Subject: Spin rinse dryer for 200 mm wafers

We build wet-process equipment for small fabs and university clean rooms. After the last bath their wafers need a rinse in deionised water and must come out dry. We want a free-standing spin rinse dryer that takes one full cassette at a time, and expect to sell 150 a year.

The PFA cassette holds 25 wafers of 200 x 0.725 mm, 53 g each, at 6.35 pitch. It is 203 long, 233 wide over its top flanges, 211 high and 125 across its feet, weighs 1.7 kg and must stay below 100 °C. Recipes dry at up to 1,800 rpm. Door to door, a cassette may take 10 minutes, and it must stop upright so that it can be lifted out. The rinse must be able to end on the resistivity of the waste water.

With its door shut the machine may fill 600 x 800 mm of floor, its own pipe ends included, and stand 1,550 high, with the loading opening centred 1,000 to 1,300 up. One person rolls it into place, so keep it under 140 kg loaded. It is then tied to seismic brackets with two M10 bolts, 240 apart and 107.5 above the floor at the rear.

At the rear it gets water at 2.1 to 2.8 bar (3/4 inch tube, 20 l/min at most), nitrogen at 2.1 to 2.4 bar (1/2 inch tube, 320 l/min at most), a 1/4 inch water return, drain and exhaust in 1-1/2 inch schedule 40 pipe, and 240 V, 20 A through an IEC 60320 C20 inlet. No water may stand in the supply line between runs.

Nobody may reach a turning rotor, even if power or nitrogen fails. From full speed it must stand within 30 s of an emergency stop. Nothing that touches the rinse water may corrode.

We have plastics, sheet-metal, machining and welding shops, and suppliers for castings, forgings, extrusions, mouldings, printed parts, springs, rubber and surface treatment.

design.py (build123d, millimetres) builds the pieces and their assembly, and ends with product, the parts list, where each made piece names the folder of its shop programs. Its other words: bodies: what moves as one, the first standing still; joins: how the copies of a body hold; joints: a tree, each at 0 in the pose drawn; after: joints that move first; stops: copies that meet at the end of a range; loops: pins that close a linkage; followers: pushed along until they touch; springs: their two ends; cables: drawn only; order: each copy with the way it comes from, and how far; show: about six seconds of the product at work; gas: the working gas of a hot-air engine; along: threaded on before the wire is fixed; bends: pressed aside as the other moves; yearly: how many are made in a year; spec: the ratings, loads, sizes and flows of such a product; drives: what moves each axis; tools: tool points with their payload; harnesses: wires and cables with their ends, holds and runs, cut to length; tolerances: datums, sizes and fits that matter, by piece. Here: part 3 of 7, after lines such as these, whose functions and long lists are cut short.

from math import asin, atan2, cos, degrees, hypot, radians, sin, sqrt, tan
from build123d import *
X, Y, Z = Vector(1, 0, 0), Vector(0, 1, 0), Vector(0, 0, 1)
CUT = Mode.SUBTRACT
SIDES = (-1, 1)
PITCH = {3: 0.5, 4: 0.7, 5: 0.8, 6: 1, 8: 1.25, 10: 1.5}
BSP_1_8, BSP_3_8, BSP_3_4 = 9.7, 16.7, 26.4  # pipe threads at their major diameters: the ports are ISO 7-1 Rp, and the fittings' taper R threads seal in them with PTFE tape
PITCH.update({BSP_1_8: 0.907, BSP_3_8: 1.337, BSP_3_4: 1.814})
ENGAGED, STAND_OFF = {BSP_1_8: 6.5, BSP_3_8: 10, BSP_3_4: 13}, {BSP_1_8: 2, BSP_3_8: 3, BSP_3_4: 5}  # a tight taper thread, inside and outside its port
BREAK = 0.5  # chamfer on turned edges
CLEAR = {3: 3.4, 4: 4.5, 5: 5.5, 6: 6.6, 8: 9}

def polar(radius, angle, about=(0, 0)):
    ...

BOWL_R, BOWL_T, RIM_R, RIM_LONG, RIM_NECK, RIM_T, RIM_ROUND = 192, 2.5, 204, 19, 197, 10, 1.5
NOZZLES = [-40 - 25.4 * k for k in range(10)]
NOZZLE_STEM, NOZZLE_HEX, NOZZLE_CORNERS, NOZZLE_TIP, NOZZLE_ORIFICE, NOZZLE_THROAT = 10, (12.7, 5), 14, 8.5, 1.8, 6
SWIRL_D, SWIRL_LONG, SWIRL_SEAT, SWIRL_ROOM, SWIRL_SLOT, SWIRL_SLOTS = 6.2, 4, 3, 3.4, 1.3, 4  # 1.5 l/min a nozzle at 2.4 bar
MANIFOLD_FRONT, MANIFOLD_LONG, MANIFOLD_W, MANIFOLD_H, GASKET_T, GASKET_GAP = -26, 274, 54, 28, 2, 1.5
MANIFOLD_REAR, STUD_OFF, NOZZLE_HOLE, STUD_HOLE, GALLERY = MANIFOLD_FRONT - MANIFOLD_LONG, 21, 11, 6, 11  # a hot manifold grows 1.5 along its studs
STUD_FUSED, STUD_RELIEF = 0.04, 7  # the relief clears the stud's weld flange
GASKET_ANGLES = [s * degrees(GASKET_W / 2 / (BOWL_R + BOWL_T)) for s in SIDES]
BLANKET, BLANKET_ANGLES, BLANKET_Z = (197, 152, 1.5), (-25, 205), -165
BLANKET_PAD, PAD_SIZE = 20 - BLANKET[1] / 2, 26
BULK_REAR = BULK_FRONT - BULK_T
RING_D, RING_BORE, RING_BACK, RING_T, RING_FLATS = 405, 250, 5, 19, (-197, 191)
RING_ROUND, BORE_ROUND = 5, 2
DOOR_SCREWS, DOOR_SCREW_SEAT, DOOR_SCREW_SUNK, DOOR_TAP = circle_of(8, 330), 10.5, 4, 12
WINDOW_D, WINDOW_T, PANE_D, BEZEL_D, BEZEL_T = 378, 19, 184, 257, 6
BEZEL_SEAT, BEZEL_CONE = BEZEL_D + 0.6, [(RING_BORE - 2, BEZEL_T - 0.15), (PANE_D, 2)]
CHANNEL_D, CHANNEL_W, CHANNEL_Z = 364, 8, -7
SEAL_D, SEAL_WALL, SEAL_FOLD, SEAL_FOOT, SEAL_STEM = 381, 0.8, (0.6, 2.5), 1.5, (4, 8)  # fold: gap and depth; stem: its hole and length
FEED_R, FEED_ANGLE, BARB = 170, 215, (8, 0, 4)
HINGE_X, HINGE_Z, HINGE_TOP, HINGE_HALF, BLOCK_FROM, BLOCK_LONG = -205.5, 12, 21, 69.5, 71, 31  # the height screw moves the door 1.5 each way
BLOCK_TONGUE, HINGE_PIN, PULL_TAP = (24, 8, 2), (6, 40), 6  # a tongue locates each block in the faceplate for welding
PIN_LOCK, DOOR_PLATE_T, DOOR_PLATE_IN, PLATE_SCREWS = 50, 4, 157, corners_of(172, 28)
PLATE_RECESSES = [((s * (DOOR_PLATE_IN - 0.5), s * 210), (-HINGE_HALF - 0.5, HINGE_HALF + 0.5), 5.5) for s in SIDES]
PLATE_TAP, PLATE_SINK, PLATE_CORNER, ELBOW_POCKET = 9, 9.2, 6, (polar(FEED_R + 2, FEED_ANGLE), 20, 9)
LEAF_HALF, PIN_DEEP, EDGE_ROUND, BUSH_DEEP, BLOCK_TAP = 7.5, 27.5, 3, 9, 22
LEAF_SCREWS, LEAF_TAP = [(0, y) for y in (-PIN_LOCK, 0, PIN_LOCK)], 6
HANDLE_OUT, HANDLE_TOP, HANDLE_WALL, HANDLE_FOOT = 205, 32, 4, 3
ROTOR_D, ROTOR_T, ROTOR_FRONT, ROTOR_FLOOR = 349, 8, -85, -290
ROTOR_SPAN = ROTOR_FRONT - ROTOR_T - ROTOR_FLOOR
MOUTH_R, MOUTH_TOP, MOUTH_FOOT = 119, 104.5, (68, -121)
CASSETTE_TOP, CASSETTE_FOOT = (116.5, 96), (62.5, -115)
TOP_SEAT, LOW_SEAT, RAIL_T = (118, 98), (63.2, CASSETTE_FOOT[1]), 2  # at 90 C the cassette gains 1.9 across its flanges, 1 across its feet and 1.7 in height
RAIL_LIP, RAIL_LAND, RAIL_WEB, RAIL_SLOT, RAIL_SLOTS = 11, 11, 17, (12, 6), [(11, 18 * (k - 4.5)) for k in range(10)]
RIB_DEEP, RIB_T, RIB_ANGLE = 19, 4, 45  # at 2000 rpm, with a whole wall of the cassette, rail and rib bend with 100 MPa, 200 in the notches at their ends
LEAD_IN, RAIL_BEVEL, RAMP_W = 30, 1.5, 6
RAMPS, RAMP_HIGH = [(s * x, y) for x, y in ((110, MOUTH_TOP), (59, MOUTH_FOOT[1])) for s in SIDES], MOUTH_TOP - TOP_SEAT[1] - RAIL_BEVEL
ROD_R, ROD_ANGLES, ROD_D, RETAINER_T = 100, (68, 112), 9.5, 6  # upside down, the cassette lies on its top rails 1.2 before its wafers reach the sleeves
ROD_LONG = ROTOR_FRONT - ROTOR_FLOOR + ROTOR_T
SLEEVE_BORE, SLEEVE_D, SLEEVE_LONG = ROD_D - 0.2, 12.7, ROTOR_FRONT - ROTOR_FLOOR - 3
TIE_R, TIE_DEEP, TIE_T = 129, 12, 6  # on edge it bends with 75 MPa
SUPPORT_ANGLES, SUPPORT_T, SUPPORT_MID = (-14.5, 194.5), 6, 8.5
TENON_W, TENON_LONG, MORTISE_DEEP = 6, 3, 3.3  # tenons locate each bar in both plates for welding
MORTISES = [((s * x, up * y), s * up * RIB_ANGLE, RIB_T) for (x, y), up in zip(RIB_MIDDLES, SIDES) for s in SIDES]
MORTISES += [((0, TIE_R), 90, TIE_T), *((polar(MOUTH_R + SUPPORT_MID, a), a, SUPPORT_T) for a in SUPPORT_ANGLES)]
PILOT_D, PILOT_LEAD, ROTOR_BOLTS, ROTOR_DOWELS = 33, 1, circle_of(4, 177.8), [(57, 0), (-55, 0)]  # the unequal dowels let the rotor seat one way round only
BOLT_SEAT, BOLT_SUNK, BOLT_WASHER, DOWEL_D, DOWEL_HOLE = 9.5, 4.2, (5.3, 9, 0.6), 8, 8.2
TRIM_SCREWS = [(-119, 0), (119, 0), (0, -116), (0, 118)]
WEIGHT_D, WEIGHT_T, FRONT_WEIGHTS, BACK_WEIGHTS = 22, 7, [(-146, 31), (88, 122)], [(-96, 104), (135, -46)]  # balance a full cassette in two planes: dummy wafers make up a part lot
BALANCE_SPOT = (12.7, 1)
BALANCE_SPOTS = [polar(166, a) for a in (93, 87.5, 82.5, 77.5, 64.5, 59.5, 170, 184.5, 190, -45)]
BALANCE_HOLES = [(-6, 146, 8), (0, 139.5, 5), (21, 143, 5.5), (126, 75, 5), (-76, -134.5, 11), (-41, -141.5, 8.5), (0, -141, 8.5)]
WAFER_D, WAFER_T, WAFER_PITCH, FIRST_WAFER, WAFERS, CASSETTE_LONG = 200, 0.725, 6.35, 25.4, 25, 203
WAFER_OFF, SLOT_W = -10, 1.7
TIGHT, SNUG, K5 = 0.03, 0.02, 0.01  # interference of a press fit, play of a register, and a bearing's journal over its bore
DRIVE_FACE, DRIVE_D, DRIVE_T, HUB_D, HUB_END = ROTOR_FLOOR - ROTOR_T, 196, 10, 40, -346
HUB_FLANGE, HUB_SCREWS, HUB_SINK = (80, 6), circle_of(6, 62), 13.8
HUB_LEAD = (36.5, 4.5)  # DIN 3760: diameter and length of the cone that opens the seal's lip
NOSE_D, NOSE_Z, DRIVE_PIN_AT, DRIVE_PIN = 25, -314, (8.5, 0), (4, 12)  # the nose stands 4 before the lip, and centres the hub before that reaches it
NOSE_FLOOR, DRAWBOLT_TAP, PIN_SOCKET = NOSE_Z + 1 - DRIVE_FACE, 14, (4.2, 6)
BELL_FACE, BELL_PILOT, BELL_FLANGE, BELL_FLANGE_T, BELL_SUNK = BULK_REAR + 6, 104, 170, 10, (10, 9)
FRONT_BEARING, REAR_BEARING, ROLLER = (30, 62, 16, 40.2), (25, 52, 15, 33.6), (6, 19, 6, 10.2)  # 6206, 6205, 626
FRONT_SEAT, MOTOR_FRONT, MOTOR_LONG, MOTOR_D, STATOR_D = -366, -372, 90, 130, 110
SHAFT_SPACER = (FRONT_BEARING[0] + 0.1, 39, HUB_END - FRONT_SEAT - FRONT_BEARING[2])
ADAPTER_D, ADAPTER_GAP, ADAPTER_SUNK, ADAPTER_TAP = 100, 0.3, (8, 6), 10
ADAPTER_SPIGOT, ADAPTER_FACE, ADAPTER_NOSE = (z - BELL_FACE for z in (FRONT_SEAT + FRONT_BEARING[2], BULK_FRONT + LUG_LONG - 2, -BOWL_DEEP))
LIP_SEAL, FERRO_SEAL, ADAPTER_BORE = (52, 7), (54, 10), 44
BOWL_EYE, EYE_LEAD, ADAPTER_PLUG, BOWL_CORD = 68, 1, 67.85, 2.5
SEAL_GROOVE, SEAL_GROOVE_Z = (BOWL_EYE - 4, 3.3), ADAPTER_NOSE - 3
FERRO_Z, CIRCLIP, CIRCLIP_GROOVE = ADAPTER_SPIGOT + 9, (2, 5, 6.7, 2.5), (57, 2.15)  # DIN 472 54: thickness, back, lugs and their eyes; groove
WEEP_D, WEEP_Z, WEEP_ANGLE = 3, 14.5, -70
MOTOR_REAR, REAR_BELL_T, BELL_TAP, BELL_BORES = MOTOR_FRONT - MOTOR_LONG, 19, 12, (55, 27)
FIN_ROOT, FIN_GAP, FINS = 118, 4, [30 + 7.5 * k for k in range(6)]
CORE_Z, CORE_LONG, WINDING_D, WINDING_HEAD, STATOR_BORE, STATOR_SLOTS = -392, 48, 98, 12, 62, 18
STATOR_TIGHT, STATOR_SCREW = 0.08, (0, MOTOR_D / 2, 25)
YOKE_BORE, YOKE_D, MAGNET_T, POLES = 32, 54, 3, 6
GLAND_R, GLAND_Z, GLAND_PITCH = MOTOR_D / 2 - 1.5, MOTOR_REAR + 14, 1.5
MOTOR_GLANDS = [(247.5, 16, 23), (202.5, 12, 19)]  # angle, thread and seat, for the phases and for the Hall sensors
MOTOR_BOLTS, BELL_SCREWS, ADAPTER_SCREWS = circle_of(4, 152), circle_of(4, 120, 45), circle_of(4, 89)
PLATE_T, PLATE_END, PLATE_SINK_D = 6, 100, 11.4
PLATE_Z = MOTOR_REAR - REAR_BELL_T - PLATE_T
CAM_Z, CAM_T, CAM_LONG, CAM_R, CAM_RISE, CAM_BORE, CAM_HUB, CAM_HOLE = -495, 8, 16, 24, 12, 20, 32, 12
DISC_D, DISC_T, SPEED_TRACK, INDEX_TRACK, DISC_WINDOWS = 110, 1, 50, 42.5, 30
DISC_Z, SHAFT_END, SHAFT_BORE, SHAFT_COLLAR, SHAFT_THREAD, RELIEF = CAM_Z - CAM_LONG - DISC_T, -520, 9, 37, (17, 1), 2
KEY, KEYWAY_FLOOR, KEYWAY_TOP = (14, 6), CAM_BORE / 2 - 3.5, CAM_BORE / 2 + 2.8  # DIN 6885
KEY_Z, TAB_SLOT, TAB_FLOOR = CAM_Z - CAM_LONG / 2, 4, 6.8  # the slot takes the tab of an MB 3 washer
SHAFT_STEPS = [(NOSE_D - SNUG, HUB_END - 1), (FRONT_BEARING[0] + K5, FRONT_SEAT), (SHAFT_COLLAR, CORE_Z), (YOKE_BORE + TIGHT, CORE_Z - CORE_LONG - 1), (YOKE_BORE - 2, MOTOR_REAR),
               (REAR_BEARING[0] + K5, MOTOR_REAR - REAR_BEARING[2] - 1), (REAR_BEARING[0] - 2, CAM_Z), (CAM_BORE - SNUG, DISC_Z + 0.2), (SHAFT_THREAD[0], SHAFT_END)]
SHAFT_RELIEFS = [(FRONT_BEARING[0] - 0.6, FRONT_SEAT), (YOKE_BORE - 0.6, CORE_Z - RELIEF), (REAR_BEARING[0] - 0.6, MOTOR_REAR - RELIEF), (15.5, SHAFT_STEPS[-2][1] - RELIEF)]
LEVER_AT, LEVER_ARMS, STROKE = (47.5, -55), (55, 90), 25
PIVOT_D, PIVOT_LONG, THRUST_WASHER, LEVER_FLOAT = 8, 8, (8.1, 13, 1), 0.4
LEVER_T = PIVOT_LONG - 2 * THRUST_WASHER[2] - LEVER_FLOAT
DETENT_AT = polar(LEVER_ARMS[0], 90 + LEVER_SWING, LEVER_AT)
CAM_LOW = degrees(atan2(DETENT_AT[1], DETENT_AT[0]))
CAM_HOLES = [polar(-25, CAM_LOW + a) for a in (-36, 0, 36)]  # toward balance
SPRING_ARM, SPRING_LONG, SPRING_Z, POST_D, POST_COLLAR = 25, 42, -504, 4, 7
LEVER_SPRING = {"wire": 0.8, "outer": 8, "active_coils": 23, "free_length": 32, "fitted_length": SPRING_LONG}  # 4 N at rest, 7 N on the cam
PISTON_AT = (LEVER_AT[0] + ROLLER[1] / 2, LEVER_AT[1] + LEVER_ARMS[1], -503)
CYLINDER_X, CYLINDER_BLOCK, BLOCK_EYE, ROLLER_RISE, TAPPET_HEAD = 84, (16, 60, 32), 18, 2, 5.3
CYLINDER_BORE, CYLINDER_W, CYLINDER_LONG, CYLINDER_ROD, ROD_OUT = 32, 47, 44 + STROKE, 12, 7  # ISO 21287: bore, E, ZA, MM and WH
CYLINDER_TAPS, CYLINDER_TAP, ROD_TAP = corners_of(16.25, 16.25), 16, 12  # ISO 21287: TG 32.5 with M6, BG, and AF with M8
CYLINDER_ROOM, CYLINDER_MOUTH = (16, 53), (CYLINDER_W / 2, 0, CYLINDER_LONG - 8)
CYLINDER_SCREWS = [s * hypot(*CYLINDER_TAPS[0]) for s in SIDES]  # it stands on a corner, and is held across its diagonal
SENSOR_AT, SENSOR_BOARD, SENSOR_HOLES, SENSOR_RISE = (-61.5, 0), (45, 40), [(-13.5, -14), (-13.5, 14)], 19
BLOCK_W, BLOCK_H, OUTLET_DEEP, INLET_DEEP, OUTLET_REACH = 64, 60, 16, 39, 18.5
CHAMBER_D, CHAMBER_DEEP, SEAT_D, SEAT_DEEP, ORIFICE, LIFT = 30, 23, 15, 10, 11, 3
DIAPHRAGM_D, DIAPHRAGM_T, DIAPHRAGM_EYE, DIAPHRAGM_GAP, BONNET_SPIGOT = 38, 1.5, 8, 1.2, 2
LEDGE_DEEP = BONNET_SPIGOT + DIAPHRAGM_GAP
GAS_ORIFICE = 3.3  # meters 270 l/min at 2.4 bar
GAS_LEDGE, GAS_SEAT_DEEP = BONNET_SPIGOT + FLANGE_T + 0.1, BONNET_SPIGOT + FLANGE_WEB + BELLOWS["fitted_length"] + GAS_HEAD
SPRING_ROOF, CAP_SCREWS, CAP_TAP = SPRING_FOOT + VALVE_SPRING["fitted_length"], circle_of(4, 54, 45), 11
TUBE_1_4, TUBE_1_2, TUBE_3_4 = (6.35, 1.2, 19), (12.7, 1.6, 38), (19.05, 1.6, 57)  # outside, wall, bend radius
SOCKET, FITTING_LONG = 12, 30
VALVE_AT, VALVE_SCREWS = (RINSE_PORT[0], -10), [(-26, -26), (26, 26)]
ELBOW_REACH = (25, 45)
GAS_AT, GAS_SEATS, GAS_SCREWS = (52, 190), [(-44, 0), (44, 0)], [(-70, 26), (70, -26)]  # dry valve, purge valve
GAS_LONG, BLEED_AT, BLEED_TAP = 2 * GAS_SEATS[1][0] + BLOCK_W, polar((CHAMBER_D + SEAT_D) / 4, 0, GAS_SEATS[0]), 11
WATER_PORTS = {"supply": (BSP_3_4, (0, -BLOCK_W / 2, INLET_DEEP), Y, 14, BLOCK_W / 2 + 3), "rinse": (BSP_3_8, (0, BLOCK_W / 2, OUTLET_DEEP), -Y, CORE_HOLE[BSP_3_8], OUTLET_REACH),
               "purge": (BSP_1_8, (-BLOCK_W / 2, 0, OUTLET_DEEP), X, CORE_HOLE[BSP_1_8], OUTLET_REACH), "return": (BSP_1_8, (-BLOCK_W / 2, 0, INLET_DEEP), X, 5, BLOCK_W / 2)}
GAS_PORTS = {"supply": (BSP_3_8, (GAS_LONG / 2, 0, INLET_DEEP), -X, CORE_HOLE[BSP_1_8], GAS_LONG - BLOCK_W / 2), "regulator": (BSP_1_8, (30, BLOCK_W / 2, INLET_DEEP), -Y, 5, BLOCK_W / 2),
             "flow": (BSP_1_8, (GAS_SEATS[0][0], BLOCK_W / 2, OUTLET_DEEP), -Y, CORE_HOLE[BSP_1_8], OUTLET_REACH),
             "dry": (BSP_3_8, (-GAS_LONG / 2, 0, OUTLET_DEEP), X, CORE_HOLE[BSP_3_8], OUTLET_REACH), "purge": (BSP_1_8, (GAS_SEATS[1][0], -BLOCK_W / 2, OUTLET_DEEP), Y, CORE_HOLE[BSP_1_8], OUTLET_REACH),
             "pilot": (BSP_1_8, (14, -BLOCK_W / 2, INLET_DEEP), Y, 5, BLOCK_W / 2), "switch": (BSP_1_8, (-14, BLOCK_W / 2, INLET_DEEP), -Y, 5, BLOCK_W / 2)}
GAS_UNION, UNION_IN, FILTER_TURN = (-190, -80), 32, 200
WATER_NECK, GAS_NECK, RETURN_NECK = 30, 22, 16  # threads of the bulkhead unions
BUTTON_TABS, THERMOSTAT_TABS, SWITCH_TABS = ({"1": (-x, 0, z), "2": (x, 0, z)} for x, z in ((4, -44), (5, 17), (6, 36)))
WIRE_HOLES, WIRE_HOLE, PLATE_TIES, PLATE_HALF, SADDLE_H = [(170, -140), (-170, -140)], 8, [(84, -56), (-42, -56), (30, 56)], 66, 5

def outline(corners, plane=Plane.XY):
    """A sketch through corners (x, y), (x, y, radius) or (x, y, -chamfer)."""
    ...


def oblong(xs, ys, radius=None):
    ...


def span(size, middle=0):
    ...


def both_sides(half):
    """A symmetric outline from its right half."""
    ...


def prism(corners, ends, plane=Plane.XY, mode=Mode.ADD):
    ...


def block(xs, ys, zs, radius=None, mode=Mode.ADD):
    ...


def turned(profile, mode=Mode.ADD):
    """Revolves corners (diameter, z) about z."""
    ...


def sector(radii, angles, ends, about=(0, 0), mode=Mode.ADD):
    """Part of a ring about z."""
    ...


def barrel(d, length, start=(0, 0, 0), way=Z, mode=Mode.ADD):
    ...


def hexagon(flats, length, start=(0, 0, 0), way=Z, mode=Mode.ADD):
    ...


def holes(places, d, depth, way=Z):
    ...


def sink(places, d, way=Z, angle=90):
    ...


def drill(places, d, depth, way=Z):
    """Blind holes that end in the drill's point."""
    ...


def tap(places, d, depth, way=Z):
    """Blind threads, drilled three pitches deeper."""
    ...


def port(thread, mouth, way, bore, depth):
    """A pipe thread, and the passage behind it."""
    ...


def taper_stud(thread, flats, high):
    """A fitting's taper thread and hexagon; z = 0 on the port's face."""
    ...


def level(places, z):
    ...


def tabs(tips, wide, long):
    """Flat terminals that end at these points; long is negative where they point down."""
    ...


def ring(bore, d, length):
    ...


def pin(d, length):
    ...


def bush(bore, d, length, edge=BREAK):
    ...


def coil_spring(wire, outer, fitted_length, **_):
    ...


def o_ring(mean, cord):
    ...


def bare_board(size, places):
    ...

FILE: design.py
def make_manifold_gasket():
    """Cut flat, and drawn as it lies on the bowl."""
    inside = BOWL_R + BOWL_T
    with BuildPart() as part:
        sector((inside, inside + GASKET_T), GASKET_ANGLES, (0, MANIFOLD_LONG), (-inside, 0))
        holes([(-5, 0, z - MANIFOLD_REAR) for z in NOZZLES], NOZZLE_HOLE, 10, X)
    return part.part


def weld_stud(d, length):
    """ISO 13918, with the flange that is welded on."""
    with BuildPart() as part:
        barrel(d, length)
        barrel(d + 1.5, 0.8)
    return part.part


def make_manifold_stud():
    """As welded: its foot is fused into the slope of the shell."""
    with BuildPart() as part:
        turned([(0, -1), (5.5, -1), (5.5, 0.8), (4, 0.8), (4, 40), (0, 40)])
        split(bisect_by=Plane.XY.rotated((0, degrees(asin(STUD_OFF / (BOWL_R + BOWL_T))), 0)).offset(-STUD_FUSED))
    return part.part


def nozzle_passage():
    """Inlet, seat of the swirl core, swirl chamber, orifice and mouth."""
    with BuildPart() as part:
        turned([(0, -NOZZLE_STEM), (SWIRL_D + 0.3, -NOZZLE_STEM), (SWIRL_D, SWIRL_SEAT - SWIRL_LONG), (SWIRL_D, SWIRL_SEAT), (SWIRL_ROOM, SWIRL_SEAT),
                (NOZZLE_ORIFICE, NOZZLE_THROAT), (NOZZLE_ORIFICE, NOZZLE_TIP - 1), (4, NOZZLE_TIP), (0, NOZZLE_TIP)])
    return part.part


def make_spray_nozzle():
    """z = 0 on the bowl's wall."""
    with BuildPart() as part:
        turned([(0, -NOZZLE_STEM), (BSP_1_8, -NOZZLE_STEM, -BREAK), (BSP_1_8, 0), (10, 0), (10, NOZZLE_THROAT), (7, NOZZLE_TIP, 1), (0, NOZZLE_TIP)])
        hexagon(*NOZZLE_HEX)
        turned(oblong((NOZZLE_CORNERS, NOZZLE_CORNERS + 2), (0, NOZZLE_HEX[1])), CUT)
        add(nozzle_passage(), mode=CUT)
    return part.part


def make_swirl_core():
    """The flow passes the notches in its rim and enters the chamber on a tangent, which opens the jet to a cone."""
    tight, flanks = SWIRL_D + 0.1, (SWIRL_ROOM / 2 - 0.2 - SWIRL_SLOT, SWIRL_ROOM / 2 - 0.2)
    with BuildPart() as part:
        turned([(0, 0), (tight, 0), (tight, SWIRL_LONG - 0.8), (SWIRL_D - 0.4, SWIRL_LONG), (0, SWIRL_LONG)])
        holes([(0, 0, SWIRL_LONG)], SWIRL_ROOM, SWIRL_LONG / 2, -Z)
        for start, floor in ((SWIRL_ROOM / 2, 0), (0, SWIRL_LONG / 2)):
            with BuildSketch(Plane.XY.offset(floor)):
                with PolarLocations(0, SWIRL_SLOTS):
                    Polygon(*oblong((start, SWIRL_D), flanks), align=None)
            extrude(amount=SWIRL_LONG, mode=CUT)
    return part.part


def make_blanket_heater():
    inside = BOWL_R + BOWL_T
    with BuildPart() as part:
        sector((inside, inside + BLANKET[2]), span(degrees(BLANKET[0] / inside)), span(BLANKET[1]), (-inside, 0))
        block((0.5, 3), span(PAD_SIZE), span(PAD_SIZE, BLANKET_PAD))  # pad for the thermostat
        block((0.5, 7), span(14), span(8, 4 - BLANKET[1] / 2))  # patch over the leads
    return part.part


def make_thermostat():
    with BuildPart() as part:
        barrel(16, 10)
        tabs(THERMOSTAT_TABS, 6.3, 7)
    return part.part


# ---- Door: z = 0 on the ring's back

def make_door_ring():
    with BuildPart() as part:
        turned([(RING_BORE, 0), (RING_D, 0), (RING_D, RING_T, RING_ROUND), (RING_BORE, RING_T, BORE_ROUND)])
        block(RING_FLATS, span(RING_D + 2), (0, RING_T), mode=Mode.INTERSECT)
        for recess in PLATE_RECESSES:
            prism(oblong(*recess), (0, DOOR_PLATE_T), mode=CUT)
        holes(DOOR_SCREWS, CLEAR[5], RING_T)
        holes(level(DOOR_SCREWS, RING_T), DOOR_SCREW_SEAT, DOOR_SCREW_SUNK, -Z)
        tap(level(PLATE_SCREWS, DOOR_PLATE_T), 4, PLATE_TAP)
        holes(ELBOW_POCKET[:1], *ELBOW_POCKET[1:])
        holes([(*polar(FEED_R, FEED_ANGLE), BARB[2])], 3, RING_D / 2 - FEED_R, Vector(polar(1, FEED_ANGLE)))  # grips the seal's hose
    return part.part


def make_door_window():
    middle = CHANNEL_Z - RING_BACK
    low, high = span(CHANNEL_W, middle)
    with BuildPart() as part:
        turned([(0, -WINDOW_T), (WINDOW_D - 2, -WINDOW_T), (WINDOW_D, 1 - WINDOW_T), (WINDOW_D, low), (CHANNEL_D, low), (CHANNEL_D, high), (WINDOW_D, high),
                (WINDOW_D, 0), (BEZEL_SEAT, 0), (BEZEL_SEAT, -BEZEL_T), (0, -BEZEL_T)])
        tap(level([*DOOR_SCREWS, polar(FEED_R, FEED_ANGLE)], 0), 5, DOOR_TAP, -Z)
        holes([(*polar(FEED_R, FEED_ANGLE), middle)], SEAL_STEM[0], 15, Vector(polar(1, FEED_ANGLE)))
    return part.part


def make_window_bezel():
    """The matt cone between ring and pane."""
    with BuildPart() as part:
        turned([(PANE_D, 0), (BEZEL_D, 0), (BEZEL_D, BEZEL_CONE[0][1]), *BEZEL_CONE])
    return part.part


def make_door_seal():
    """A closed tube, drawn vented and stretched on. Nitrogen from its stem unrolls the two folds, which bring the crown 1.5 out to the rim and draw it back."""
    side, (gap, deep), wall = CHANNEL_W / 2 - 0.1, SEAL_FOLD, SEAL_WALL
    fold, valley = side - 2 * wall - gap, WINDOW_D - 2 * deep
    skin = [(CHANNEL_D - 0.2, side), (WINDOW_D, side, 1), (WINDOW_D, fold, 1), (valley, fold), (valley, fold - gap), (SEAL_D, fold - gap, 0.5)]
    room = [(CHANNEL_D + 2 * SEAL_FOOT, side - wall), (WINDOW_D - 2 * wall, side - wall), (WINDOW_D - 2 * wall, fold + wall), (valley - 2 * wall, fold + wall)]
    root = (CHANNEL_D / 2 + SEAL_FOOT / 2, 0, 0)
    with BuildPart() as part:
        for half, mode in ((skin, Mode.ADD), (room, CUT)):
            turned([*half, *((d, -z, *radius) for d, z, *radius in reversed(half))], mode)
        barrel(SEAL_STEM[0] + 0.3, SEAL_STEM[1], root, -X)
        holes([Vector(root) + X * SEAL_FOOT], 2, SEAL_STEM[1] + SEAL_FOOT, -X)
    return part.part


def make_seal_elbow():
    with BuildPart() as part:
        barrel(5, 9, way=-Z)
        barrel(8, 7)
        barrel(2.4, BARB[0], BARB, -X)
        holes([(0, 0, -9)], 1.6, 14)
        holes([BARB], 1.3, BARB[0], -X)
    return part.part


def door_plate(side, edge, x):
    """The plate that lies between ring and window, for a piece whose origin is x from the door's centre."""
    inner = side * DOOR_PLATE_IN - x
    prism([(edge, -HINGE_HALF), (inner, -HINGE_HALF, PLATE_CORNER), (inner, HINGE_HALF, PLATE_CORNER), (edge, HINGE_HALF)], (0, DOOR_PLATE_T))
    screws = [(u - x, v, 0) for u, v in PLATE_SCREWS if u * side > 0]
    holes(screws, CLEAR[4], DOOR_PLATE_T)
    sink(screws, PLATE_SINK)
    holes([(side * DOOR_SCREWS[0][0] - x, 0)], 6, DOOR_PLATE_T)


def make_hinge_leaf():  # bar and plate are one piece, and the three screws in its back are set screws, of which the outer two bear on the pins
    axis, top = HINGE_Z - RING_BACK, HINGE_TOP - RING_BACK
    with BuildPart() as part:
        prism([(-LEAF_HALF, 0, EDGE_ROUND), (LEAF_HALF, 0), (LEAF_HALF, top), (-LEAF_HALF, top, EDGE_ROUND)], span(2 * HINGE_HALF), Plane.XZ)
        door_plate(-1, 0, HINGE_X)
        for s in SIDES:
            drill([(0, s * HINGE_HALF, axis)], 6, PIN_DEEP, Y * -s)
        holes([(0, s * PIN_LOCK, axis) for s in SIDES], 4, LEAF_HALF, -X)
        tap(LEAF_SCREWS, 4, LEAF_TAP)
    return part.part


def block_section(foot):
    return both_sides([(8, -foot), (8, HINGE_TOP - HINGE_Z, 2)])


def make_hinge_block():
    """Its z is the hinge's axis, from the end that faces the leaf."""
    with BuildPart() as part:
        prism(block_section(HINGE_Z), (0, BLOCK_LONG))
        with BuildSketch(Plane.XZ.offset(HINGE_Z)):
            with Locations((0, BLOCK_LONG / 2)):
                SlotOverall(*BLOCK_TONGUE[:2], rotation=90)
        extrude(amount=BLOCK_TONGUE[2])
        holes([(0, 0)], 6.8, BLOCK_LONG)
        holes([(0, 0)], 8, BUSH_DEEP)
        holes([(0, 0, BLOCK_LONG)], 8, BLOCK_TAP, -Z)
    return part.part


def make_hinge_bush():
    return bush(6.1, 8.06, 8, 0.3)


def make_hinge_pin():
    """ISO 8733: a screw in its outer end draws it out through the block."""
    with BuildPart() as part:
        add(pin(*HINGE_PIN))
        tap([(0, 0, HINGE_PIN[1])], 4, PULL_TAP, -Z)
    return part.part


def make_door_handle():
    wide = HANDLE_OUT - RING_FLATS[1]
    top = HANDLE_TOP - RING_BACK
    low, high = HANDLE_FOOT - RING_BACK, top - HANDLE_WALL
    with BuildPart() as part:
        prism([(0, -RING_BACK), (wide, -RING_BACK), (wide, low), (HANDLE_WALL, low, EDGE_ROUND), (HANDLE_WALL, high, EDGE_ROUND), (wide, high), (wide, top),
               (0, top, EDGE_ROUND)], span(2 * HINGE_HALF), Plane.XZ)
        door_plate(1, 1, RING_FLATS[1])
    return part.part


# ---- Rotor

def mortises(floor):
    with BuildSketch() as sketch:
        for place, angle, thick in MORTISES:
            with Locations(place):
                SlotOverall(TENON_W + thick - 0.7, thick + 0.1, rotation=angle)
    return Plane.XY.offset(floor) * sketch.sketch


def tenons(x, thick):
    """At both ends of a bar that runs along y."""
    block(span(TENON_W, x), (-TENON_LONG, ROTOR_SPAN + TENON_LONG), span(thick))


def flat_bar(deep, thick):
    """It stands on edge between the plates; x points outward."""
    with BuildPart() as part:
        block(span(deep), (0, ROTOR_SPAN), span(thick))
        tenons(0, thick)
    return part.part


def make_rotor_front():
    with BuildPart() as part:
        barrel(ROTOR_D, ROTOR_T)
        with BuildSketch():
            Circle(MOUTH_R)
            add(outline([(-MOUTH_R, 0), (MOUTH_R, 0), (MOUTH_R, MOUTH_TOP, 6), (-MOUTH_R, MOUTH_TOP, 6)]))
            add(outline(oblong(span(2 * MOUTH_FOOT[0]), (MOUTH_FOOT[1], 0), 6)))
        extrude(amount=ROTOR_T, mode=CUT)
        extrude(mortises(0), amount=MORTISE_DEEP, mode=CUT)
        drill(level(BALANCE_SPOTS, ROTOR_T), *BALANCE_SPOT, -Z)
        for x, y, d in BALANCE_HOLES:
            holes([(x, y)], d, ROTOR_T)
    return part.part

def make_rotor_back():
    with BuildPart() as part:
        turned([(PILOT_D, 0, -PILOT_LEAD), (ROTOR_D, 0), (ROTOR_D, ROTOR_T), (PILOT_D, ROTOR_T)])
        holes(ROTOR_BOLTS, CLEAR[5], ROTOR_T)
        holes(level(ROTOR_BOLTS, ROTOR_T), BOLT_SEAT, BOLT_SUNK, -Z)
        holes(ROTOR_DOWELS, DOWEL_HOLE, ROTOR_T)
        holes(TRIM_SCREWS, 4, ROTOR_T)
        holes([polar(ROD_R, a) for a in ROD_ANGLES], ROD_D, ROTOR_T)
        extrude(mortises(ROTOR_T - MORTISE_DEEP), amount=MORTISE_DEEP, mode=CUT)
    return part.part


def make_balance_weight():
    return stud(WEIGHT_D, WEIGHT_T)


def make_cassette_rail():
    """A Z section with a slotted stiffener and bevelled ends; its origin lies in the corner that takes the cassette, at half length."""
    t = RAIL_T
    with BuildPart() as part:
        prism([(0, 0, t), (0, -RAIL_LIP), (t, -RAIL_LIP), (t, t, 2 * t), (t - RAIL_LAND, t, t), (t - RAIL_LAND, RAIL_WEB), (-RAIL_LAND, RAIL_WEB), (-RAIL_LAND, 0, 2 * t)],
              span(ROTOR_SPAN))
        with BuildSketch(Plane.YZ):
            with Locations(*RAIL_SLOTS):
                SlotOverall(*RAIL_SLOT, rotation=90)
        extrude(amount=-RAIL_LAND, mode=CUT)
        mouth = oblong((-2 * RAIL_LAND, RAIL_BEVEL), (-2 * RAIL_LIP, RAIL_BEVEL), t + RAIL_BEVEL)
        for s in SIDES:
            extrude(outline(mouth, Plane.XY.offset(s * ROTOR_SPAN / 2)), amount=-s * 2 * RAIL_BEVEL, taper=LEAD_IN, mode=CUT)
    return part.part


def make_rail_rib():
    return flat_bar(RIB_DEEP, RIB_T)


def make_rail_ramp():
    """Leads the cassette from the mouth's edge up to a rail's bevel; x runs from the rail to the rotor's face."""
    with BuildPart() as part:
        prism([(0, 0), (ROTOR_T, 0), (0, RAMP_HIGH)], span(RAMP_W))
    return part.part


def make_side_support():
    """x runs outward from the rotor's mouth; the ramp centres the cassette's rear end."""
    with BuildPart() as part:
        prism([(-18, 0), (18, 0), (18, ROTOR_SPAN), (-1, ROTOR_SPAN), (-1, 76)], span(SUPPORT_T))
        tenons(SUPPORT_MID, SUPPORT_T)
        with BuildSketch():
            with Locations((SUPPORT_MID, ROTOR_SPAN / 2)), GridLocations(0, 60, 1, 3):
                SlotOverall(46, 7, rotation=90)
        extrude(amount=SUPPORT_T, both=True, mode=CUT)
    return part.part


def make_rod_retainer():
    """Its origin lies on the rod; x points outward."""
    with BuildPart() as part:
        prism([(0, -8), (6, -12), (25, -12), (25, 12), (6, 12), (0, 8)], (0, RETAINER_T))
        barrel(2 * MOUTH_R, RETAINER_T, (-ROD_R, 0, 0), mode=Mode.INTERSECT)
        holes([(0, 0)], SLEEVE_D, RETAINER_T)
    return part.part


def make_retaining_rod():
    return pin(ROD_D + TIGHT, ROD_LONG)


def make_rod_sleeve():
    return ring(SLEEVE_BORE, SLEEVE_D, SLEEVE_LONG)


def make_tie_rod():
    return flat_bar(TIE_DEEP, TIE_T)


def make_cassette():
    """Its origin lies on the spin axis, in the H-bar's end face."""
    (rim, top), (foot, sole), wall = CASSETTE_TOP, CASSETTE_FOOT, CASSETTE_LONG - 17
    upper = [(94, -14), (105.5, -14), (105.5, top - 5), (rim, top - 5), (rim, top, RAIL_T), (94, top)]
    lower = [(87, -42), (100, -42), (93, -62), (80, -80), (foot, -96), (foot, sole, RAIL_T), (foot - 6, sole), (foot - 6, -84), (76, -64)]
    front = [(foot - 6, -93), (foot - 6, sole), (foot, sole, RAIL_T), (foot, -86), (95, -50, 20), (95, 5), (103, 5), (103, top), (91, top), (52, 77.5)]
    recess = [(foot - 6, -120), (foot - 6, -84), (90, -48, 18), (90, 10), (91, top + 1)]
    with BuildPart() as part:
        for corners in (upper, lower):
            prism(corners, (0, wall))
        block((0, 95), (-24, -4), (0, 10))  # H-bar
        block((87, 95), (-50, 0), (0, 10))
        mirror(about=Plane.YZ)
        prism(both_sides(front), (wall, CASSETTE_LONG))
        prism(both_sides(recess), (wall + 4, CASSETTE_LONG), mode=CUT)
        prism(both_sides([(2, 22), (2, 33), (35, 33), (51.5, 22), (51.5, 55)]), (wall + 4, CASSETTE_LONG))  # handle
        with BuildSketch(*[Plane.XY.offset(FIRST_WAFER + k * WAFER_PITCH - SLOT_W / 2) for k in range(WAFERS)]):
            with Locations((0, WAFER_OFF)):
                Circle(WAFER_D / 2)
            with Locations((0, 45)):
                Rectangle(WAFER_D + 3, 130)
        extrude(amount=SLOT_W, mode=CUT)
    return part.part


def make_wafer():
    with BuildPart() as part:
        barrel(WAFER_D, WAFER_T)
        prism([(0, WAFER_D / 2 - 1), (2, WAFER_D / 2 + 1), (-2, WAFER_D / 2 + 1)], (0, WAFER_T), mode=CUT)
    return part.part


# ---- Drive

def make_drive_plate():
    """z = 0 where the rotor seats."""
    with BuildPart() as part:
        turned(oblong((PILOT_D, DRIVE_D), (-DRIVE_T, 0), -BREAK))
        holes(ROTOR_BOLTS, 5, DRIVE_T, -Z)
        holes(ROTOR_DOWELS, DOWEL_D, DRIVE_T, -Z)
        holes(HUB_SCREWS, CLEAR[6], DRIVE_T, -Z)
        sink(HUB_SCREWS, HUB_SINK, -Z)
    return part.part


def make_drive_hub():
    """Hardened and plunge-ground for the lip seal, and magnetic for the ferrofluid seal; its flange throws the water off both. z = 0 where the rotor seats."""
    end, pilot, neck = HUB_END - DRIVE_FACE, PILOT_D - 0.05, -DRIVE_T - HUB_FLANGE[1]
    with BuildPart() as part:
        turned([(0, ROTOR_T), (pilot, ROTOR_T, -BREAK), (pilot, -DRIVE_T), (HUB_FLANGE[0], -DRIVE_T, -BREAK), (HUB_FLANGE[0], neck, -BREAK), (HUB_D, neck),
                (HUB_D, end + HUB_LEAD[1]), (HUB_LEAD[0], end), (NOSE_D, end, -BREAK), (NOSE_D, NOSE_FLOOR), (0, NOSE_FLOOR)])
        turned(oblong((HUB_D - 0.6, HUB_D), (neck - RELIEF, neck)), CUT)
        holes(level(HUB_SCREWS, neck), 6, HUB_FLANGE[1])
        tap([(0, 0, NOSE_FLOOR)], 8, DRAWBOLT_TAP)
        drill([(*DRIVE_PIN_AT, NOSE_FLOOR)], *PIN_SOCKET)
    return part.part


def make_motor_shaft():
    """z = 0 at its nose; hollow for the drawbolt."""
    profile, start = [], 0
    diameters = [0, *(d for d, _ in SHAFT_STEPS), 0]
    for before, (d, end), after in zip(diameters, SHAFT_STEPS, diameters[2:]):
        profile += [(d, z, -0.4 if beside else -0.8) if d > beside else (d, z) for z, beside in ((start, before), (end - NOSE_Z, after))]
        start = end - NOSE_Z
    with BuildPart() as part:
        turned([(SHAFT_BORE, 0), *profile, (SHAFT_BORE + 0.4, start), (SHAFT_BORE, start + 0.35)])
        for d, z in SHAFT_RELIEFS:
            turned(oblong((d, SHAFT_COLLAR), (z - NOSE_Z, z + RELIEF - NOSE_Z)), CUT)
        drill([(*DRIVE_PIN_AT, 0)], DRIVE_PIN[0] - TIGHT, DRIVE_PIN[1] / 2 + 1, -Z)
        for floor, z, slot in ((KEYWAY_FLOOR, KEY_Z, KEY), (TAB_FLOOR, SHAFT_END, (2 * (KEY_Z - SHAFT_END), TAB_SLOT))):
            with BuildSketch(Plane.YZ.offset(-floor)):
                with Locations((0, z - NOSE_Z)):
                    SlotOverall(*slot, rotation=90)
            extrude(amount=-CAM_BORE, mode=CUT)
    return part.part


def make_cam_key():
    with BuildPart() as part:
        with BuildSketch():
            SlotOverall(*KEY)
        extrude(amount=KEY[1])
    return part.part


def keyed_eye(bore):
    """A bore with a tab for the shaft's slot."""
    with BuildSketch() as sketch:
        Circle(bore / 2)
        add(outline(oblong((-bore, -TAB_FLOOR - 0.2), span(TAB_SLOT - 0.2))), mode=CUT)
    return sketch.sketch


def make_tab_washer():
    """DIN 5406 MB 3, with one tooth bent into the nut."""
    with BuildPart() as part:
        with BuildSketch():
            Circle(12)
            with PolarLocations(13.5, 10, 360 / 11, 3600 / 11):
                Rectangle(5, 3.8)
            add(keyed_eye(SHAFT_THREAD[0] + 0.1), mode=CUT)
        extrude(amount=1)
        prism([(11, 0), (13.1, 0), (13.1, 4), (12.1, 4), (12.1, 1), (11, 1)], span(3.8), Plane.XZ)
    return part.part


def make_cam_nut():
    """DIN 981 KM 3."""
    with BuildPart() as part:
        turned([(SHAFT_THREAD[0], 0), (24, 0), (28, 1.2), (28, 5, -BREAK), (SHAFT_THREAD[0], 5)])
        with BuildSketch():
            with PolarLocations(14, 4):
                Rectangle(4, 4)
        extrude(amount=5, mode=CUT)
    return part.part


def make_shaft_spacer():
    return bush(*SHAFT_SPACER, 0.3)


def make_seal_adapter():
    """z = 0 on the front bell. Its spigot clamps the front bearing's outer ring."""
    lip, ferro, spigot = ADAPTER_NOSE - LIP_SEAL[1] - 1, FERRO_Z + FERRO_SEAL[1], FRONT_BEARING[1] - 2 * SNUG
    with BuildPart() as part:
        turned([(FERRO_SEAL[0], ADAPTER_SPIGOT, -BREAK), (spigot, ADAPTER_SPIGOT, -BREAK), (spigot, ADAPTER_GAP), (ADAPTER_D, ADAPTER_GAP, -BREAK), (ADAPTER_D, ADAPTER_FACE, -BREAK),
                (ADAPTER_PLUG, ADAPTER_FACE), (ADAPTER_PLUG, ADAPTER_NOSE, -BREAK), (LIP_SEAL[0], ADAPTER_NOSE, -BREAK), (LIP_SEAL[0], lip),
                (ADAPTER_BORE, lip), (ADAPTER_BORE, ferro), (FERRO_SEAL[0], ferro)])
        turned(oblong((SEAL_GROOVE[0], BOWL_EYE), span(SEAL_GROOVE[1], SEAL_GROOVE_Z)), CUT)
        holes([(0, 0, FERRO_Z)], *CIRCLIP_GROOVE, -Z)
        holes(ADAPTER_SCREWS, CLEAR[4], ADAPTER_FACE)
        holes(level(ADAPTER_SCREWS, ADAPTER_FACE), *ADAPTER_SUNK, -Z)
        holes([(0, 0, WEEP_Z)], WEEP_D, ADAPTER_D / 2, Vector(polar(1, WEEP_ANGLE)))  # drains the room between the seals
    return part.part


def make_bowl_seal():
    return o_ring((SEAL_GROOVE[0] + BOWL_EYE) / 2, BOWL_CORD)


def make_seal_circlip():
    (thick, back, lug, eye), outer = CIRCLIP, CIRCLIP_GROOVE[0] / 2
    gap, lug_arc = 32, 14
    with BuildPart() as part:
        sector((outer - lug, outer), span(360 - gap, 180), (0, thick))
        holes([(1, 0)], 2 * (outer - back + 1), thick)
        for angle in span(gap + lug_arc):
            sector((outer - lug, outer), span(lug_arc, angle), (0, thick))
            holes([polar(outer - lug + eye, angle)], eye, thick)
    return part.part


def make_lip_seal():
    d, wide = LIP_SEAL[0] + 0.2, LIP_SEAL[1]
    with BuildPart() as part:
        turned([(d, 0, -0.7), (d, wide), (49, wide), (49, 2), (44, 2), (43, 6), (HUB_D - 0.4, 6), (HUB_D - 0.4, 5), (42, 0)])
    return part.part


def make_ferrofluid_seal():
    """Two pole rings on a magnet; the fluid stands in their gaps to the hub."""
    d, wide, gap = FERRO_SEAL[0] + TIGHT, FERRO_SEAL[1], HUB_D + 0.3
    with BuildPart() as part:
        turned([(gap, 0), (d, 0, -BREAK), (d, wide, -BREAK), (gap, wide), (gap, wide - 3), (HUB_D + 4, wide - 3), (HUB_D + 4, 3), (gap, 3)])
    return part.part


def make_front_bell():
    """z = 0 on the bulkhead."""
    face, seat, end = BELL_FACE - BULK_REAR, FRONT_SEAT - BULK_REAR, MOTOR_FRONT - BULK_REAR
    pilot, spigot = BELL_PILOT - 0.05, STATOR_D - 2 * SNUG
    with BuildPart() as part:
        turned([(FRONT_BEARING[1], face, -BREAK), (pilot, face, -1), (pilot, 0), (BELL_FLANGE, 0, -BREAK), (BELL_FLANGE, -BELL_FLANGE_T, -BREAK), (MOTOR_D, -BELL_FLANGE_T, 2),
                (MOTOR_D, end, -BREAK), (spigot, end), (spigot, end - 3, -BREAK), (BELL_BORES[0], end - 3), (BELL_BORES[0], seat), (FRONT_BEARING[1], seat)])
        holes(MOTOR_BOLTS, CLEAR[6], BELL_FLANGE_T, -Z)
        holes(BELL_SCREWS, CLEAR[5], -end, -Z)
        holes(BELL_SCREWS, *BELL_SUNK, -Z)
        tap(level(ADAPTER_SCREWS, face), 4, ADAPTER_TAP, -Z)
    return part.part


def make_motor_housing():
    """z = 0 at its rear end. The stator's core is shrunk in against the step, and a set screw keeps it when the housing is warm."""
    step = CORE_Z - MOTOR_REAR
    with BuildPart() as part:
        turned([(STATOR_D, 0, -BREAK), (MOTOR_D, 0, -BREAK), (MOTOR_D, MOTOR_LONG, -BREAK), (STATOR_D, MOTOR_LONG, -BREAK), (STATOR_D, MOTOR_LONG - 4), (STATOR_D - 3, MOTOR_LONG - 4),
                (STATOR_D - 3, step), (STATOR_D, step)])
        for z in FINS:
            turned(oblong((FIN_ROOT, MOTOR_D), (z, z + FIN_GAP)), CUT)
        tap(level(BELL_SCREWS, 0), 5, BELL_TAP)
        tap(level(BELL_SCREWS, MOTOR_LONG), 5, BELL_TAP, -Z)
        holes([STATOR_SCREW], 5, MOTOR_D / 2, -Y)
        for angle, thread, seat in MOTOR_GLANDS:
            for d, start in ((thread, 0), (seat, GLAND_R)):
                holes([(*polar(start, angle), GLAND_Z - MOTOR_REAR)], d, MOTOR_D, Vector(polar(1, angle)))
    return part.part


def make_rear_bell():
    """z = 0 on the housing. The bearing floats in it on a wave washer."""
    spigot, floor = STATOR_D - 2 * SNUG, -REAR_BEARING[2] - 1
    with BuildPart() as part:
        turned([(REAR_BEARING[1], 3, -BREAK), (spigot, 3, -BREAK), (spigot, 0), (MOTOR_D, 0, -BREAK), (MOTOR_D, -REAR_BELL_T, -BREAK), (BELL_BORES[1], -REAR_BELL_T),
                (BELL_BORES[1], floor), (REAR_BEARING[1], floor)])
        holes(BELL_SCREWS, CLEAR[5], REAR_BELL_T, -Z)
    return part.part


def stator_slots(liner):
    """The slots between parallel teeth, less their liners."""
    with BuildSketch() as sketch:
        with PolarLocations(0, STATOR_SLOTS):
            Polygon(*[(r, s * (half - liner)) for r, half, s in ((34 + liner, 3.2, -1), (48 - liner, 5.7, -1), (48 - liner, 5.7, 1), (34 + liner, 3.2, 1))], align=None)
    return sketch.sketch


def make_motor_stator():
    with BuildPart() as part:
        turned([(STATOR_BORE, 0), (STATOR_D + STATOR_TIGHT, 0, -BREAK), (STATOR_D + STATOR_TIGHT, CORE_LONG, -BREAK), (STATOR_BORE, CORE_LONG)])
        with BuildSketch():
            add(stator_slots(0))
            with PolarLocations(STATOR_BORE / 2, STATOR_SLOTS):
                Rectangle(8, 2.5)
        extrude(amount=CORE_LONG, mode=CUT)
    return part.part


def make_motor_winding():
    with BuildPart() as part:
        extrude(Pos(0, 0, -4) * stator_slots(0.05), amount=CORE_LONG + 8)
        for heights in ((-WINDING_HEAD, -2), (CORE_LONG + 2, CORE_LONG + WINDING_HEAD)):
            turned(oblong((STATOR_BORE + 4, WINDING_D), heights, 2))
    return part.part


def make_motor_rotor():
    return bush(YOKE_BORE, YOKE_D, CORE_LONG)


def make_motor_magnet():
    with BuildPart() as part:
        sector((YOKE_D / 2, YOKE_D / 2 + MAGNET_T), span(300 / POLES), (1, CORE_LONG - 1))
    return part.part


def make_cable_gland():
    with BuildPart() as part:
        turned([(0, -8), (16, -8), (16, 0), (15.2, 0), (15.2, 5.5), (21.2, 5.5), (21.2, 19), (15.2, 25), (0, 25)])
        hexagon(19, 3.5)
        holes([(0, 0, -8)], 8, 33)
    return part.part


def make_hall_gland():
    with BuildPart() as part:
        turned([(0, -8), (12, -8), (12, 5.5), (16.7, 5.5), (16.7, 16), (12, 22), (0, 22)])
        hexagon(15, 3.5)
        holes([(0, 0, -8)], 6, 30)
    return part.part


def make_stop_cam():
    """A heart of even rise: from any place but its tip the roller turns it with 0.9 N m, into the detent where the rotor is upright. z = 0 on the shaft's shoulder."""
    track = [polar(CAM_R + CAM_RISE * abs(angle) / 180, CAM_LOW + angle) for angle in range(-180, 181, 30)]
    with BuildPart() as part:
        with BuildSketch():
            with BuildLine():
                for k in range(0, len(track) - 1, 2):
                    ThreePointArc(*track[k:k + 3])
            make_face()
        extrude(amount=CAM_T, dir=-Z)
        holes([DETENT_AT], ROLLER[1] + 0.1, CAM_T, -Z)
        fillet(part.edges().filter_by(Axis.Z).sort_by_distance(DETENT_AT)[:2], 3)
        barrel(CAM_HUB, CAM_LONG, way=-Z)
        holes(CAM_HOLES, CAM_HOLE, CAM_T, -Z)
        holes([(0, 0)], CAM_BORE, CAM_LONG, -Z)
        sink([(0, 0)], CAM_BORE + 2 * BREAK, -Z)
        block((-KEYWAY_TOP, 0), span(KEY[1]), (-CAM_LONG, 0), mode=CUT)
    return part.part


def make_encoder_disc():
    """The outer track gives the speed; the single inner window says that the rotor is upright."""
    with BuildPart() as part:
        with BuildSketch():
            Circle(DISC_D / 2)
            add(keyed_eye(CAM_BORE + 0.2), mode=CUT)
            with PolarLocations(SPEED_TRACK, DISC_WINDOWS):
                Rectangle(5, 5, mode=CUT)
            with Locations((-INDEX_TRACK, 0)):
                Rectangle(5, 5, mode=CUT)
        extrude(amount=DISC_T)
    return part.part


SPRING_FROM = (LEVER_AT[0], LEVER_AT[1] + SPRING_ARM)
SPRING_TO = (SPRING_FROM[0] + SPRING_LONG + POST_D, SPRING_FROM[1])
BLOCK_SCREWS = [(CYLINDER_X - CYLINDER_BLOCK[0] / 2, PISTON_AT[1] + s * 14) for s in SIDES]
SENSOR_POSTS = [(SENSOR_AT[0] + x, SENSOR_AT[1] + y) for x, y in SENSOR_HOLES]


def make_positioner_plate():
    """z = 0 is its rear face."""
    with BuildPart() as part:
        prism([(-84, -24, 6), (-50, -PLATE_HALF, 10), (PLATE_END, -PLATE_HALF, 10), (PLATE_END, -20, 10), (CYLINDER_X, 0, 10), (CYLINDER_X, PLATE_HALF, 4), (-50, PLATE_HALF, 10),
               (-84, 24, 6)], (0, PLATE_T))
        holes([(0, 0)], 40, PLATE_T)
        holes(BELL_SCREWS, CLEAR[5], PLATE_T)
        sink(BELL_SCREWS, PLATE_SINK_D)
        holes([LEVER_AT], 6, PLATE_T)
        holes(BLOCK_SCREWS, 5, PLATE_T)
        holes([SPRING_TO], 4, PLATE_T)
        holes(SENSOR_POSTS, 3, PLATE_T)
        holes(PLATE_TIES, 7, PLATE_T)
    return part.part


def make_stop_lever():
    with BuildPart() as part:
        with BuildSketch():
            SlotCenterPoint((0, LEVER_ARMS[1] / 2), (0, 0), 16)
        extrude(amount=LEVER_T)
        holes([(0, 0)], PIVOT_D, LEVER_T)
        holes([(0, y) for y in LEVER_ARMS], 6, LEVER_T)
        holes([(0, SPRING_ARM)], 4, LEVER_T)
    return part.part


def spring_post(high):
    """The spring's hook lies between two collars that are wider than its eye."""
    with BuildPart() as part:
        barrel(POST_D, high + 6, (0, 0, -5))
        for s in SIDES:
            barrel(POST_COLLAR, 1, (0, 0, high + s * 0.6), Z * s)
        hexagon(7, 3)
    return part.part


def make_lever_spring():
    return coil_spring(**LEVER_SPRING)


def make_cylinder_block():
    """z = 0 on the plate, along the screws."""
    thick, wide, high = CYLINDER_BLOCK
    with BuildPart() as part:
        block(span(thick), span(wide), (-high, 0))
        holes([(-thick / 2, 0, PISTON_AT[2] - PLATE_Z)], BLOCK_EYE, thick, X)
        holes([(-thick / 2, y, PISTON_AT[2] - PLATE_Z) for y in CYLINDER_SCREWS], CLEAR[6], thick, X)
        holes([(0, y - PISTON_AT[1]) for _, y in BLOCK_SCREWS], CLEAR[5], high, -Z)
    return part.part


def make_stop_cylinder():
    """z = 0 on its front face."""
    front, rear = CYLINDER_ROOM
    with BuildPart() as part:
        block(span(CYLINDER_W), span(CYLINDER_W), (0, CYLINDER_LONG), 6)
        holes([(0, 0)], CYLINDER_ROD + 0.1, front)
        holes([(0, 0, front)], CYLINDER_BORE, rear - front)
        holes([(0, 0, rear)], 4, 10)
        holes([CYLINDER_MOUTH], 3, CYLINDER_W / 2, -X)
        holes([CYLINDER_MOUTH], BSP_1_8, 8, -X)
        holes([(0, 0, front + 1)], 1.5, CYLINDER_W / 2, X)  # breather
        holes(CYLINDER_TAPS, 6, CYLINDER_TAP)
    return part.part


def make_stop_piston():
    face, back, rim = CYLINDER_ROOM[0] + STROKE, CYLINDER_ROOM[1], CYLINDER_BORE - 0.1
    with BuildPart() as part:
        turned([(0, -ROD_OUT), (CYLINDER_ROD, -ROD_OUT), (CYLINDER_ROD, face), (rim, face), (rim, back), (0, back)])
        holes([(0, 0, -ROD_OUT)], 8, ROD_TAP)
    return part.part


def make_tappet_screw():
    """It is set so that the roller seats before the stroke ends; its round head passes the encoder disc by 1.5."""
    with BuildPart() as part:
        turned([(0, -25), (8, -25), (8, 0), (13, 0), (13, TAPPET_HEAD, -BREAK), (0, TAPPET_HEAD)])
        for s in SIDES:
            block(span(2, s * 6), span(13), (0, 3), mode=CUT)
    return part.part


def make_speed_sensor_board():
    return bare_board(SENSOR_BOARD, SENSOR_HOLES)


def make_sensor_standoff():
    with BuildPart() as part:
        hexagon(5.5, SENSOR_RISE)
        barrel(3, 5, way=-Z)
        holes([(0, 0, SENSOR_RISE)], 3, 7, -Z)
    return part.part


# ---- Water and nitrogen

def tube_nut(tube, mouth, way):
    """The nut and socket of a compression joint; way points out of the mouth."""
    d, wall, _ = tube
    barrel(d + 9, 16, mouth, -way)
    holes([mouth], d, SOCKET, -way)
    holes([mouth], d - 2 * wall, 16, -way)


def connector(thread, flats, tube):
    stem, long = ENGAGED[thread], FITTING_LONG
    with BuildPart() as part:
        taper_stud(thread, flats, 7)
        barrel(thread, long - 15)
        tube_nut(tube, (0, 0, long), Z)
        holes([(0, 0, -stem)], tube[0] - 2 * tube[1], long)
    return part.part


def make_tube_connector():
    return connector(BSP_3_8, 19, TUBE_1_2)


def make_purge_connector():
    return connector(BSP_1_8, 14, TUBE_1_4)


def make_return_connector():
    return connector(BSP_1_8, 14, TUBE_1_4)


def make_check_valve():
    return connector(BSP_1_8, 17, TUBE_1_4)


def make_water_elbow():
    """Its taper is tight over more than a turn, so that it can be pointed at its tube."""
    (rise, reach), stem = ELBOW_REACH, ENGAGED[BSP_3_4]
    with BuildPart() as part:
        barrel(BSP_3_4, stem + STAND_OFF[BSP_3_4], (0, 0, -stem))
        block(span(30), span(30), (STAND_OFF[BSP_3_4], rise + 15), 4)
        barrel(24, reach - 15, (0, 0, rise), X)
        tube_nut(TUBE_3_4, (reach, 0, rise), X)
        holes([(0, 0, -stem)], 16.5, stem + rise + 9)
        holes([(0, 0, rise)], 15.85, reach, X)
    return part.part


def bulkhead_union(tube, thread):
    """z = 0 on the panel's inner face; the facility's tube comes to -z."""
    with BuildPart() as part:
        barrel(thread, 14, way=-Z)
        hexagon(thread + 6, 8)
        barrel(tube[0] + 5, 36, (0, 0, -18))
        tube_nut(tube, (0, 0, UNION_IN), Z)
        tube_nut(tube, (0, 0, -UNION_IN), -Z)
        holes([(0, 0, -18)], tube[0] - 2 * tube[1], 36)
    return part.part


def make_water_union():
    return bulkhead_union(TUBE_3_4, WATER_NECK)


def make_nitrogen_union():
    return bulkhead_union(TUBE_1_2, GAS_NECK)


def make_return_union():
    return bulkhead_union(TUBE_1_4, RETURN_NECK)


def valve_seat(about, ledge, seat, orifice):
    """The medium rises through the orifice, passes the seat and leaves by the ring-shaped chamber."""
    with BuildPart(mode=Mode.PRIVATE) as room:
        turned([(0, 0), (DIAPHRAGM_D + 2 * BREAK, 0), (DIAPHRAGM_D, BREAK), (DIAPHRAGM_D, ledge), (CHAMBER_D, ledge), (CHAMBER_D, CHAMBER_DEEP),
                (SEAT_D, CHAMBER_DEEP), (SEAT_D, seat), (0, seat)])
    add(Pos(about) * room.part, mode=CUT)
    drill([about], orifice, INLET_DEEP + 3)
    sink([(*about, seat)], ORIFICE + 2)
    tap([Vector(about) + p for p in CAP_SCREWS], 4, CAP_TAP)


def make_water_block():
    """The body of the rinse valve; the purge gas joins behind its seat. z = 0 on the face that takes the bonnet."""
    with BuildPart() as part:
        block(span(BLOCK_W), span(BLOCK_W), (0, BLOCK_H))
        valve_seat((0, 0), LEDGE_DEEP, SEAT_DEEP, ORIFICE)
        for sizes in WATER_PORTS.values():
            port(*sizes)
        holes(VALVE_SCREWS, CLEAR[5], BLOCK_H)
    return part.part


def make_gas_block():
    """The body of the dry and purge valves, on one gallery. z = 0 on the face that takes the bonnets."""
    with BuildPart() as part:
        block(span(GAS_LONG), span(BLOCK_W), (0, BLOCK_H))
        for about in GAS_SEATS:
            valve_seat(about, GAS_LEDGE, GAS_SEAT_DEEP, GAS_ORIFICE)
        for sizes in GAS_PORTS.values():
            port(*sizes)
        holes([(*BLEED_AT, CHAMBER_DEEP)], 5, BLEED_TAP)
        drill([(*BLEED_AT, CHAMBER_DEEP)], 5 - PITCH[5], INLET_DEEP - CHAMBER_DEEP)
        holes(GAS_SCREWS, CLEAR[5], BLOCK_H)
    return part.part
